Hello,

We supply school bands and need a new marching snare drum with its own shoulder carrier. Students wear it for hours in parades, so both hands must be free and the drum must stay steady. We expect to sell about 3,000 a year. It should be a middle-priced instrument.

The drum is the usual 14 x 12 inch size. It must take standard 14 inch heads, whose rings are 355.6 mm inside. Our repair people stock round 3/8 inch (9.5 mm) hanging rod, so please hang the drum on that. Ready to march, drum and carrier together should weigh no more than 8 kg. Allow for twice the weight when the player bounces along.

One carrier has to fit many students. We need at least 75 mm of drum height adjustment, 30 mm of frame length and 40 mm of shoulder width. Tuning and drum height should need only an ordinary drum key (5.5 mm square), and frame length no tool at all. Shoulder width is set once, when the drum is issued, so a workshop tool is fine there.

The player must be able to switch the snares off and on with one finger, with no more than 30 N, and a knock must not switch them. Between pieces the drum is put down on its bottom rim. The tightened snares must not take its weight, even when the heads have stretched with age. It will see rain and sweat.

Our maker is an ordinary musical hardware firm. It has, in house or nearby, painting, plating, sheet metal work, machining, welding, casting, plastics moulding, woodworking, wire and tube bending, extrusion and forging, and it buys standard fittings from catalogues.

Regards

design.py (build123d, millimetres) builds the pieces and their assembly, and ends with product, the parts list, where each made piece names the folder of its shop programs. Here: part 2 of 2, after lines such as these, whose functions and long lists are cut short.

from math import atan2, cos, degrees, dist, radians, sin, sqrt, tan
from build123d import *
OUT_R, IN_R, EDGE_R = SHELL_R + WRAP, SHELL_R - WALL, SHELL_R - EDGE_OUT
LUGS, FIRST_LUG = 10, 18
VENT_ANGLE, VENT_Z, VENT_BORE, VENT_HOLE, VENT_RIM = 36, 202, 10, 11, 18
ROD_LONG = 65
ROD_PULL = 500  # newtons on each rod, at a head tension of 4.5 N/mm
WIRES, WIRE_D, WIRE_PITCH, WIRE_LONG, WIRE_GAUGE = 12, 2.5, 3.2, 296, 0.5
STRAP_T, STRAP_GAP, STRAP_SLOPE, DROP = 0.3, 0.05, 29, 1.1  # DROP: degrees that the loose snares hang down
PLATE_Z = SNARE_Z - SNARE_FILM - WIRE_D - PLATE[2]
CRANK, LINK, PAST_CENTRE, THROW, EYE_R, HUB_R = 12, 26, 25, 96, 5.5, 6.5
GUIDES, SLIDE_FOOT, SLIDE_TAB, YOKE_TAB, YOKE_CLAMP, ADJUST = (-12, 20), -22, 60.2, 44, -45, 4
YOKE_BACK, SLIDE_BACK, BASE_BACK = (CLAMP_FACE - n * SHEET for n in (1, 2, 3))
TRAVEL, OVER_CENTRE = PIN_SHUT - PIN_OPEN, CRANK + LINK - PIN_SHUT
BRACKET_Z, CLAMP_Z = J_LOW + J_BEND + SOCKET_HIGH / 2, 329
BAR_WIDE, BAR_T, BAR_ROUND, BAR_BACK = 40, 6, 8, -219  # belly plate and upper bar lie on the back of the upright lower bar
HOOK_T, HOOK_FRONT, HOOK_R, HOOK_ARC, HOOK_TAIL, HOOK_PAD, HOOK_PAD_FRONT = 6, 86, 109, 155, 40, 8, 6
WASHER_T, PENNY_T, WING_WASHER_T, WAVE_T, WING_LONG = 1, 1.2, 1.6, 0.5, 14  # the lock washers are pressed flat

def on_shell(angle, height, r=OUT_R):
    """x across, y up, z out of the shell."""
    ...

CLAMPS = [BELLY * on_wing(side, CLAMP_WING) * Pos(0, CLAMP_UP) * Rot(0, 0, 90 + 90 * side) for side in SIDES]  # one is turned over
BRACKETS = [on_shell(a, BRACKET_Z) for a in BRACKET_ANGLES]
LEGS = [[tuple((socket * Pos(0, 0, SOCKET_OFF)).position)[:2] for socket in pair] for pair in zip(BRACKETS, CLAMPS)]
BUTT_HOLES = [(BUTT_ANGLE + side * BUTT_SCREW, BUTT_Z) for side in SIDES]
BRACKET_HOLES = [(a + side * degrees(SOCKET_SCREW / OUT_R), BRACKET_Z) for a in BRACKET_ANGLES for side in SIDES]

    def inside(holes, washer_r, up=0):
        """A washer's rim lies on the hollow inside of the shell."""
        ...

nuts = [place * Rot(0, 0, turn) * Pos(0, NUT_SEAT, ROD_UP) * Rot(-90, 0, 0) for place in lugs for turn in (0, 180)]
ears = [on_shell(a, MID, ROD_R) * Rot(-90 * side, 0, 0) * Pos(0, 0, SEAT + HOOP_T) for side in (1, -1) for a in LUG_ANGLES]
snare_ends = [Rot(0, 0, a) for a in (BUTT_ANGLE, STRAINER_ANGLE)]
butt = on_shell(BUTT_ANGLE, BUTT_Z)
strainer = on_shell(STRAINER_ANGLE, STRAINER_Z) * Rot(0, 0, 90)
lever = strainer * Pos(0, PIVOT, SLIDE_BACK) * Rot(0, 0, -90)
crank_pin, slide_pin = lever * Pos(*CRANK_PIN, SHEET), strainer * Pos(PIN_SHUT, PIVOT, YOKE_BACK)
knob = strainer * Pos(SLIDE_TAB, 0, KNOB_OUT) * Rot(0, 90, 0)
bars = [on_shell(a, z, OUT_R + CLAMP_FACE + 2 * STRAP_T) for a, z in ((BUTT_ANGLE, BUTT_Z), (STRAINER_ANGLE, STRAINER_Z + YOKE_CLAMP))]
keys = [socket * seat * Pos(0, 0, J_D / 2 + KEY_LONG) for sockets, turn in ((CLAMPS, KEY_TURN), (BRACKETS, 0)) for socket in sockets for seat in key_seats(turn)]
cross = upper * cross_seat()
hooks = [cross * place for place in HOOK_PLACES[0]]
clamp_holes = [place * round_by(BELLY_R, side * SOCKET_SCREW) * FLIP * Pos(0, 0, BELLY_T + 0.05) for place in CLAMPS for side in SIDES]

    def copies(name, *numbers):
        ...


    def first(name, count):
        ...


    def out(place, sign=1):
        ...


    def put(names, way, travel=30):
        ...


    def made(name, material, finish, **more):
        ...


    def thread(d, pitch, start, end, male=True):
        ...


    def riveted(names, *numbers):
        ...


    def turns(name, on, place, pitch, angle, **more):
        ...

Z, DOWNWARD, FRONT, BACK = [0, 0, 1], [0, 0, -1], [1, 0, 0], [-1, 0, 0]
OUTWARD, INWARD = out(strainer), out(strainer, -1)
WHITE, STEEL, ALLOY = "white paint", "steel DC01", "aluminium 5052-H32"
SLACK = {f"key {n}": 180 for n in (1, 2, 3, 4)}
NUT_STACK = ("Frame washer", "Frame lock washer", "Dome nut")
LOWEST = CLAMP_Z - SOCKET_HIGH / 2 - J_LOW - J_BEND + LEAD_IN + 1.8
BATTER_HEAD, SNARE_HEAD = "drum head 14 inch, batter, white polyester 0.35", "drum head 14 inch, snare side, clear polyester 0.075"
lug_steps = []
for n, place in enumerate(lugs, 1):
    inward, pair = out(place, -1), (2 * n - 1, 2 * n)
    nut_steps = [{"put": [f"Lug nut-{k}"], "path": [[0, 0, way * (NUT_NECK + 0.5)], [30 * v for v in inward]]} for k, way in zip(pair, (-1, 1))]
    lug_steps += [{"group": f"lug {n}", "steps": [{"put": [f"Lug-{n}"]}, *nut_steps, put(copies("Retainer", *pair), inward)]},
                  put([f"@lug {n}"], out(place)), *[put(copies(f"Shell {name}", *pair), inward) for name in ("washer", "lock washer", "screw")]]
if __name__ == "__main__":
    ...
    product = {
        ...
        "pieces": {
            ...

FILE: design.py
            **made("Cross plate", "aluminium 6061-T6", WHITE),
            **made("Shoulder hook", "aluminium 6061-T6", WHITE),
            **made("Belly pad", "foam", "black rubber"),
            **made("Shoulder pad", "foam", "black rubber"),
            "Batter film": {"bought": BATTER_HEAD, "material": "PET", "finish": "white plastic", "grams": 52},
            "Batter ring": {"bought": BATTER_HEAD, "material": "aluminium", "finish": "aluminium", "grams": 135},
            "Snare film": {"bought": SNARE_HEAD, "material": "PET", "finish": "clear", "grams": 11},
            "Snare ring": {"bought": SNARE_HEAD, "material": "aluminium", "finish": "aluminium", "grams": 135},
            "Top hoop": {"bought": "drum hoop 14 inch, triple-flanged steel 2 mm, 10 holes, batter side, black", "material": "mild steel", "finish": "black paint", "grams": 590},
            "Bottom hoop": {"bought": "drum hoop 14 inch, triple-flanged steel 2 mm, 10 holes, snare side with gates, black", "material": "mild steel", "finish": "black paint", "grams": 580},
            "Vent eyelet": {"bought": "eyelet 10 mm, rim 18, long barrel, nickel-plated brass", "material": "brass", "finish": "nickel", "grams": 3, "set": True},
            "Tension rod": {"bought": "drum key tension screw M5 x 65, square 5.5, steel, chrome", "material": "mild steel", "finish": "chrome", "grams": 10.2, "threads": thread(5, 0.8, 40 - ROD_LONG, -ROD_LONG)},
            "Wing screw": {"bought": "T-wing screw M6 x 14, 37 across, chrome", "material": "mild steel", "finish": "chrome", "grams": 20, "threads": thread(6, 1, 0, -WING_LONG)},
            "Knurled screw": {"bought": "knurled thumb screw M4 x 20, with collar, head 16 x 9.5", "material": "stainless steel 303", "finish": "stainless steel", "grams": 9.3, "threads": thread(4, 0.7, 0, -20)},
            "Shell washer": {"bought": "large or penny washer M4, 16 x 1.2, zinc steel", "material": "mild steel", "finish": "zinc steel", "grams": 1.76},
            "Bracket washer": {"bought": "large or penny washer ISO7093 M5, 15 x 1, zinc steel", "material": "mild steel", "finish": "zinc steel", "grams": 1.21},
            "Rod washer": {"bought": "ISO7089 M5"},
            "Frame washer": {"bought": "ISO7089 M5"},
            "Wing washer": {"bought": "ISO7089 M6"},
            "Nylon washer": {"bought": "NYLON M5"},
            "Spring washer": {"bought": "curved spring washer 5.3 x 10 x 0.25, 1.3 high, 25 N at 0.9", "material": "stainless spring steel 301", "finish": "stainless steel", "grams": 0.11, "flexible": True},
            "Friction ring": {"bought": "ORING 4x1.5"},
            **{f"{name} lock washer": {"bought": f"DIN137 M{d}", "finish": "zinc steel"} for name, d in (("Shell", 4), ("Bracket", 5), ("Frame", 5), ("Wing", 6))},
            "Shell screw": {"bought": "ISO7045 M4x12"},
            "Butt screw": {"bought": "ISO7045 M4x16"},
            "Strainer screw": {"bought": "ISO7045 M4x16"},
            "Strap screw": {"bought": "ISO7045 M4x8"},
            "Bracket screw": {"bought": "ISO7045 M5x14"},
            "Frame bolt": {"bought": "ISO7380 M5x18", "finish": "zinc steel"},
            "Belly bolt": {"bought": "ISO7380 M5x16", "finish": "zinc steel"},
            "Clamp bolt": {"bought": "ISO7380 M5x10", "finish": "zinc steel"},  # these and the cap nuts are set in thread-locking compound, which has no join
            "Butt nut": {"bought": "ISO10511 M4"},
            "Strainer nut": {"bought": "CLINCH M4"},
            "Strap nut": {"bought": "CLINCH M4"},
            "Yoke nut": {"bought": "STANDOFF M4x6"},
            "Lock nut": {"bought": "ISO10511 M4"},
            "Dome nut": {"bought": "DIN1587 M5", "finish": "chrome"},
            "Cap nut": {"bought": "low cap nut M8, DIN 917, 13 across flats, 12 high, chrome", "material": "mild steel", "finish": "chrome", "grams": 9, "threads": thread(8, 1.25, 0, 9.5, male=False)},
        },
        "bodies": {
            "drum": ["Shell-1"],
            "lever": ["Lever-1", "Pivot rivet-2", "Nylon washer-2", "Spring washer-2"],
            "link": ["Link-1"],
            "slide": ["Slide-1", "Pivot rivet-3", "Nylon washer-3", "Spring washer-3"],
            "knob": ["Knurled screw-1", "Friction ring-1", "Lock nut-1"],
            "yoke": ["Yoke-1", "Yoke nut-1", "Clamp bar-2", *copies("Strap screw", 3, 4), *copies("Strap nut", 3, 4)],
            "snares": first("Snare wire", WIRES) + first("Snare plate", 2),
            "tuning": ["Tension rod-9"],
            "carrier": ["Belly plate-1", "Belly pad-1", "Lower bar-1", "Upper bar-1", "Cross plate-1", *first("Clamp bolt", 4), *first("Frame bolt", 7),
                        *[c for name in NUT_STACK for c in first(name, 9)],
                        *[c for name in ("Rod clamp", "Wing screw", "Wing washer", "Wing lock washer", "Shoulder hook", "Shoulder pad", "Belly bolt") for c in first(name, 2)]],
            **{name: [f"Key screw-{n}"] for n, name in enumerate(SLACK, 1)},
        },
        "joins": [
            ["Wrap-1", "Shell-1", "glue"], ["Vent eyelet-1", "Shell-1", "stake"],
            # self-clinching: the sheet flows into an undercut in the shank, which is drawn plain
            ["Yoke nut-1", "Yoke-1", "press"], *[[f"Strap nut-{n}", "Butt-1" if n < 3 else "Yoke-1", "press"] for n in (1, 2, 3, 4)],
            *[[nut, "Strainer base-1", "press"] for nut in first("Strainer nut", 2)],
            *[[w, p, "solder"] for w in first("Snare wire", WIRES) for p in first("Snare plate", 2)],  # soft solder
            ["Pivot rivet-1", "Strainer base-1", "stake"], ["Pivot rivet-2", "Lever-1", "stake"], ["Pivot rivet-3", "Slide-1", "stake"],
            ["Guide rivet-1", "Strainer base-1", "stake"], ["Guide rivet-2", "Strainer base-1", "stake"],
            ["Strap-1", "Snare plate-1", "tie"], ["Strap-2", "Snare plate-2", "tie"],  # doubled through the plate's slot, with no knot
            ["Strap-1", "Clamp bar-1", "clamp"], ["Strap-2", "Clamp bar-2", "clamp"],  # two screws draw each bar onto butt or yoke
            ["Belly pad-1", "Belly plate-1", "glue"], ["Shoulder pad-1", "Shoulder hook-1", "glue"], ["Shoulder pad-2", "Shoulder hook-2", "glue"],
        ],

        "joints": [
            # the pull of the wires keeps the lever on its stop past centre, with 4 N at the paddle; thrown off, the spring washers hold it
            {"name": "throw", "type": "hinge", "on": "drum", "moves": "lever", "at": list(lever.position), "axis": OUTWARD, "range": [0, THROW], "holds_by": ["Nylon washer-1", "Lever-1"]},
            {"name": "toggle", "type": "hinge", "on": "lever", "moves": "link", "at": list(crank_pin.position), "axis": OUTWARD},
            {"name": "slide", "type": "slide", "on": "drum", "moves": "slide", "at": list((strainer * Pos(0, 0, SLIDE_BACK)).position), "axis": DOWNWARD, "range": [-OVER_CENTRE, TRAVEL]},
            # the knob also turns with the lever shut, and then stretches the wires, which are drawn rigid
            {"name": "knob", "type": "hinge", "on": "slide", "moves": "knob", "at": list(knob.position), "axis": Z, "range": [-360 * ADJUST / 0.7, 360 * ADJUST / 0.7], "after": {"throw": THROW},
             "holds_by": ["Friction ring-1", "Slide-1"]},
            {"name": "tension", "type": "slide", "on": "slide", "moves": "yoke", "at": list(knob.position), "axis": Z, "range": [-ADJUST, ADJUST]},
            # the loose wires sag between their straps; here they swing down as one
            {"name": "drop", "type": "hinge", "on": "drum", "moves": "snares", "at": list((snare_ends[0] * Pos(EDGE_R, 0, PLATE_Z)).position), "axis": out(snare_ends[0] * Rot(90, 0, 0)), "range": [0, DROP], "flexes": "Strap-1", "after": {"throw": THROW}},
            turns("tuning", "drum", ears[8], 0.8, 22 * 360, comes_out=True),
            *[turns(name, "carrier", place, 0.8, 10 * 360, comes_out=True) for name, place in zip(SLACK, keys)],
            # the frame's length (44 mm in two steps) and the shoulder width are set by moving screws to other holes, and have no joint
            {"name": "height", "type": "slide", "on": "drum", "moves": "carrier", "at": [*LEGS[0][1], CLAMP_Z], "axis": DOWNWARD, "range": [0, LOWEST], "after": SLACK, "holds_by": ["Key screw-1", "J-rod-1"]},
        ],
        "loops": [{"between": ["link", "slide"], "at": list(slide_pin.position), "axis": OUTWARD}],
        "couples": [{"follows": "tension", "drive": "knob", "ratio": -0.7 / 360, "between": ["Yoke nut-1", "Knurled screw-1"]}],
        "slings": [["Strap-2", "yoke", "snares"]],
        "stops": [
            {"joint": "throw", "at": 0, "between": ["Lever-1", "Slide-1"]},
            {"joint": "throw", "at": THROW, "between": ["Slide-1", "Guide rivet-1"]},
            {"joint": "height", "at": 0, "between": ["Rod clamp-1", "Cap nut-1"]},
            {"joint": "height", "at": LOWEST, "between": ["Rod clamp-1", "J-rod-1"]},
        ],
        "order": [
            {"put": ["Shell-1"]}, {"put": ["Wrap-1"], "in_place": "wound"}, put(["Vent eyelet-1"], out(on_shell(VENT_ANGLE, 0))),
            *lug_steps,

            {"group": "strainer", "steps": [
                {"put": ["Strainer base-1"]}, put(first("Strainer nut", 2), OUTWARD),
                {"group": "toggle", "steps": [{"put": ["Link-1"]}, put(["Slide-1"], INWARD), *riveted(["Pivot rivet-3"], 3), put(["Lever-1"], INWARD), *riveted(["Pivot rivet-2"], 2)]},
                put(["@toggle"], OUTWARD), *riveted(["Pivot rivet-1"], 1),
                {"group": "yoke", "steps": [{"put": ["Yoke-1"]}, put(["Yoke nut-1"], DOWNWARD), put(copies("Strap nut", 3, 4), INWARD)]}, put(["@yoke"], OUTWARD), *riveted(first("Guide rivet", 2), 4, 5),
                put(["Friction ring-1"], OUTWARD), put(["Lock nut-1"], OUTWARD), put(["Knurled screw-1"], Z)]},
            put(["@strainer"], OUTWARD), *[put(copies(f"Shell {name}", 21, 22), INWARD) for name in ("washer", "lock washer")], put(first("Strainer screw", 2), INWARD),
            {"group": "butt", "steps": [{"put": ["Butt-1"]}, put(first("Strap nut", 2), out(butt, -1))]}, put(["@butt"], out(butt)),
            *[step for n, p in enumerate(inside(BUTT_HOLES, 8), 1) for step in (put([f"Butt screw-{n}"], out(p, -1)), put([f"Shell washer-{22 + n}"], out(p)), put([f"Butt nut-{n}"], out(p)))],
            *[put([f"Drum bracket-{n}"], out(p)) for n, p in enumerate(BRACKETS, 1)],
            *[put([f"Bracket {name}-{n}"], out(p)) for n, p in enumerate(inside(BRACKET_HOLES, 7.5), 1) for name in ("washer", "lock washer", "screw")],
            put(["Snare film-1", "Snare ring-1"], DOWNWARD), put(["Bottom hoop-1"], DOWNWARD),
            put(first("Rod washer", 2 * LUGS)[LUGS:], DOWNWARD), put(first("Tension rod", 2 * LUGS)[LUGS:], DOWNWARD, 80),
            put(["Batter film-1", "Batter ring-1"], Z), put(["Top hoop-1"], Z), put(first("Rod washer", LUGS), Z), put(first("Tension rod", LUGS), Z, 80),
            {"group": "snare set", "steps": [{"put": first("Snare plate", 2)}, put(first("Snare wire", WIRES), Z)]},
            put(["@snare set"], DOWNWARD), {"put": first("Strap", 2), "in_place": "threaded"},
            *[step for n, p in enumerate(bars, 1) for step in (put([f"Clamp bar-{n}"], out(p)), put(copies("Strap screw", 2 * n - 1, 2 * n), out(p)))],
            put(first("J-rod", 2), DOWNWARD, 70),
            *[put(copies("Key screw", 2 * n + 3, 2 * n + 4), out(p)) for n, p in enumerate(BRACKETS, 1)],
            {"group": "carrier", "steps": [
                {"put": ["Belly plate-1"]},
                *[put([f"Rod clamp-{n}"], out(p)) for n, p in enumerate(CLAMPS, 1)],
                *[put([f"Clamp bolt-{n}"], out(p)) for n, p in enumerate(clamp_holes, 1)],
                put(["Lower bar-1"], FRONT), put(first("Belly bolt", 2), BACK), *[put(copies(name, 8, 9), FRONT) for name in NUT_STACK],
                put(["Upper bar-1"], BACK), *[put(first(f"Wing {name}", 2), FRONT) for name in ("washer", "lock washer", "screw")],
                put(["Cross plate-1"], out(cross, -1)), put(first("Shoulder hook", 2), out(cross)), put(first("Frame bolt", 7), out(cross, -1)),
                *[put(first(name, 7), out(cross)) for name in NUT_STACK],
                put(["Belly pad-1"], BACK), put(first("Shoulder pad", 2), DOWNWARD)]},
            put(["@carrier"], Z, 100), put(first("Cap nut", 2), Z),
            *[put(copies("Key screw", 2 * n - 1, 2 * n), out(p)) for n, p in enumerate(keys[:4:2], 1)],
        ],
        "spec": {
            "size": [670, 398, 810], "grams": 7100,
            "work": [{"drive": "throw", "by": "finger", "out": "slide", "travel": 9, "newtons": 60}],
            # the hooks carry twice the product's weight in marching
            "loads": [{"on": "Lug nut-1", "newtons": ROD_PULL, "way": Z, "at": list(nuts[0].position)}]
            + [{"on": f"Shoulder hook-{n}", "newtons": 70, "way": Z, "at": list((place * Pos(HOOK_FRONT - BAR_WIDE / 2 + HOOK_R, 0, -HOOK_R)).position)} for n, place in enumerate(hooks, 1)],
        },
        "show": [
            {"move": {"throw": THROW}, "seconds": 0.7}, {"move": {"drop": DROP, "knob": 360}, "seconds": 0.5},
            {"move": {"drop": 0, "knob": 0}, "seconds": 0.5}, {"move": {"throw": 0}, "seconds": 0.7},
            {"move": {**SLACK, "tuning": 180}, "seconds": 0.6}, {"move": {"height": 80}, "seconds": 1.3}, {"move": {"height": 0}, "seconds": 1.3},
            {"move": {**dict.fromkeys(SLACK, 0), "tuning": 0}, "seconds": 0.6},
        ],
    }
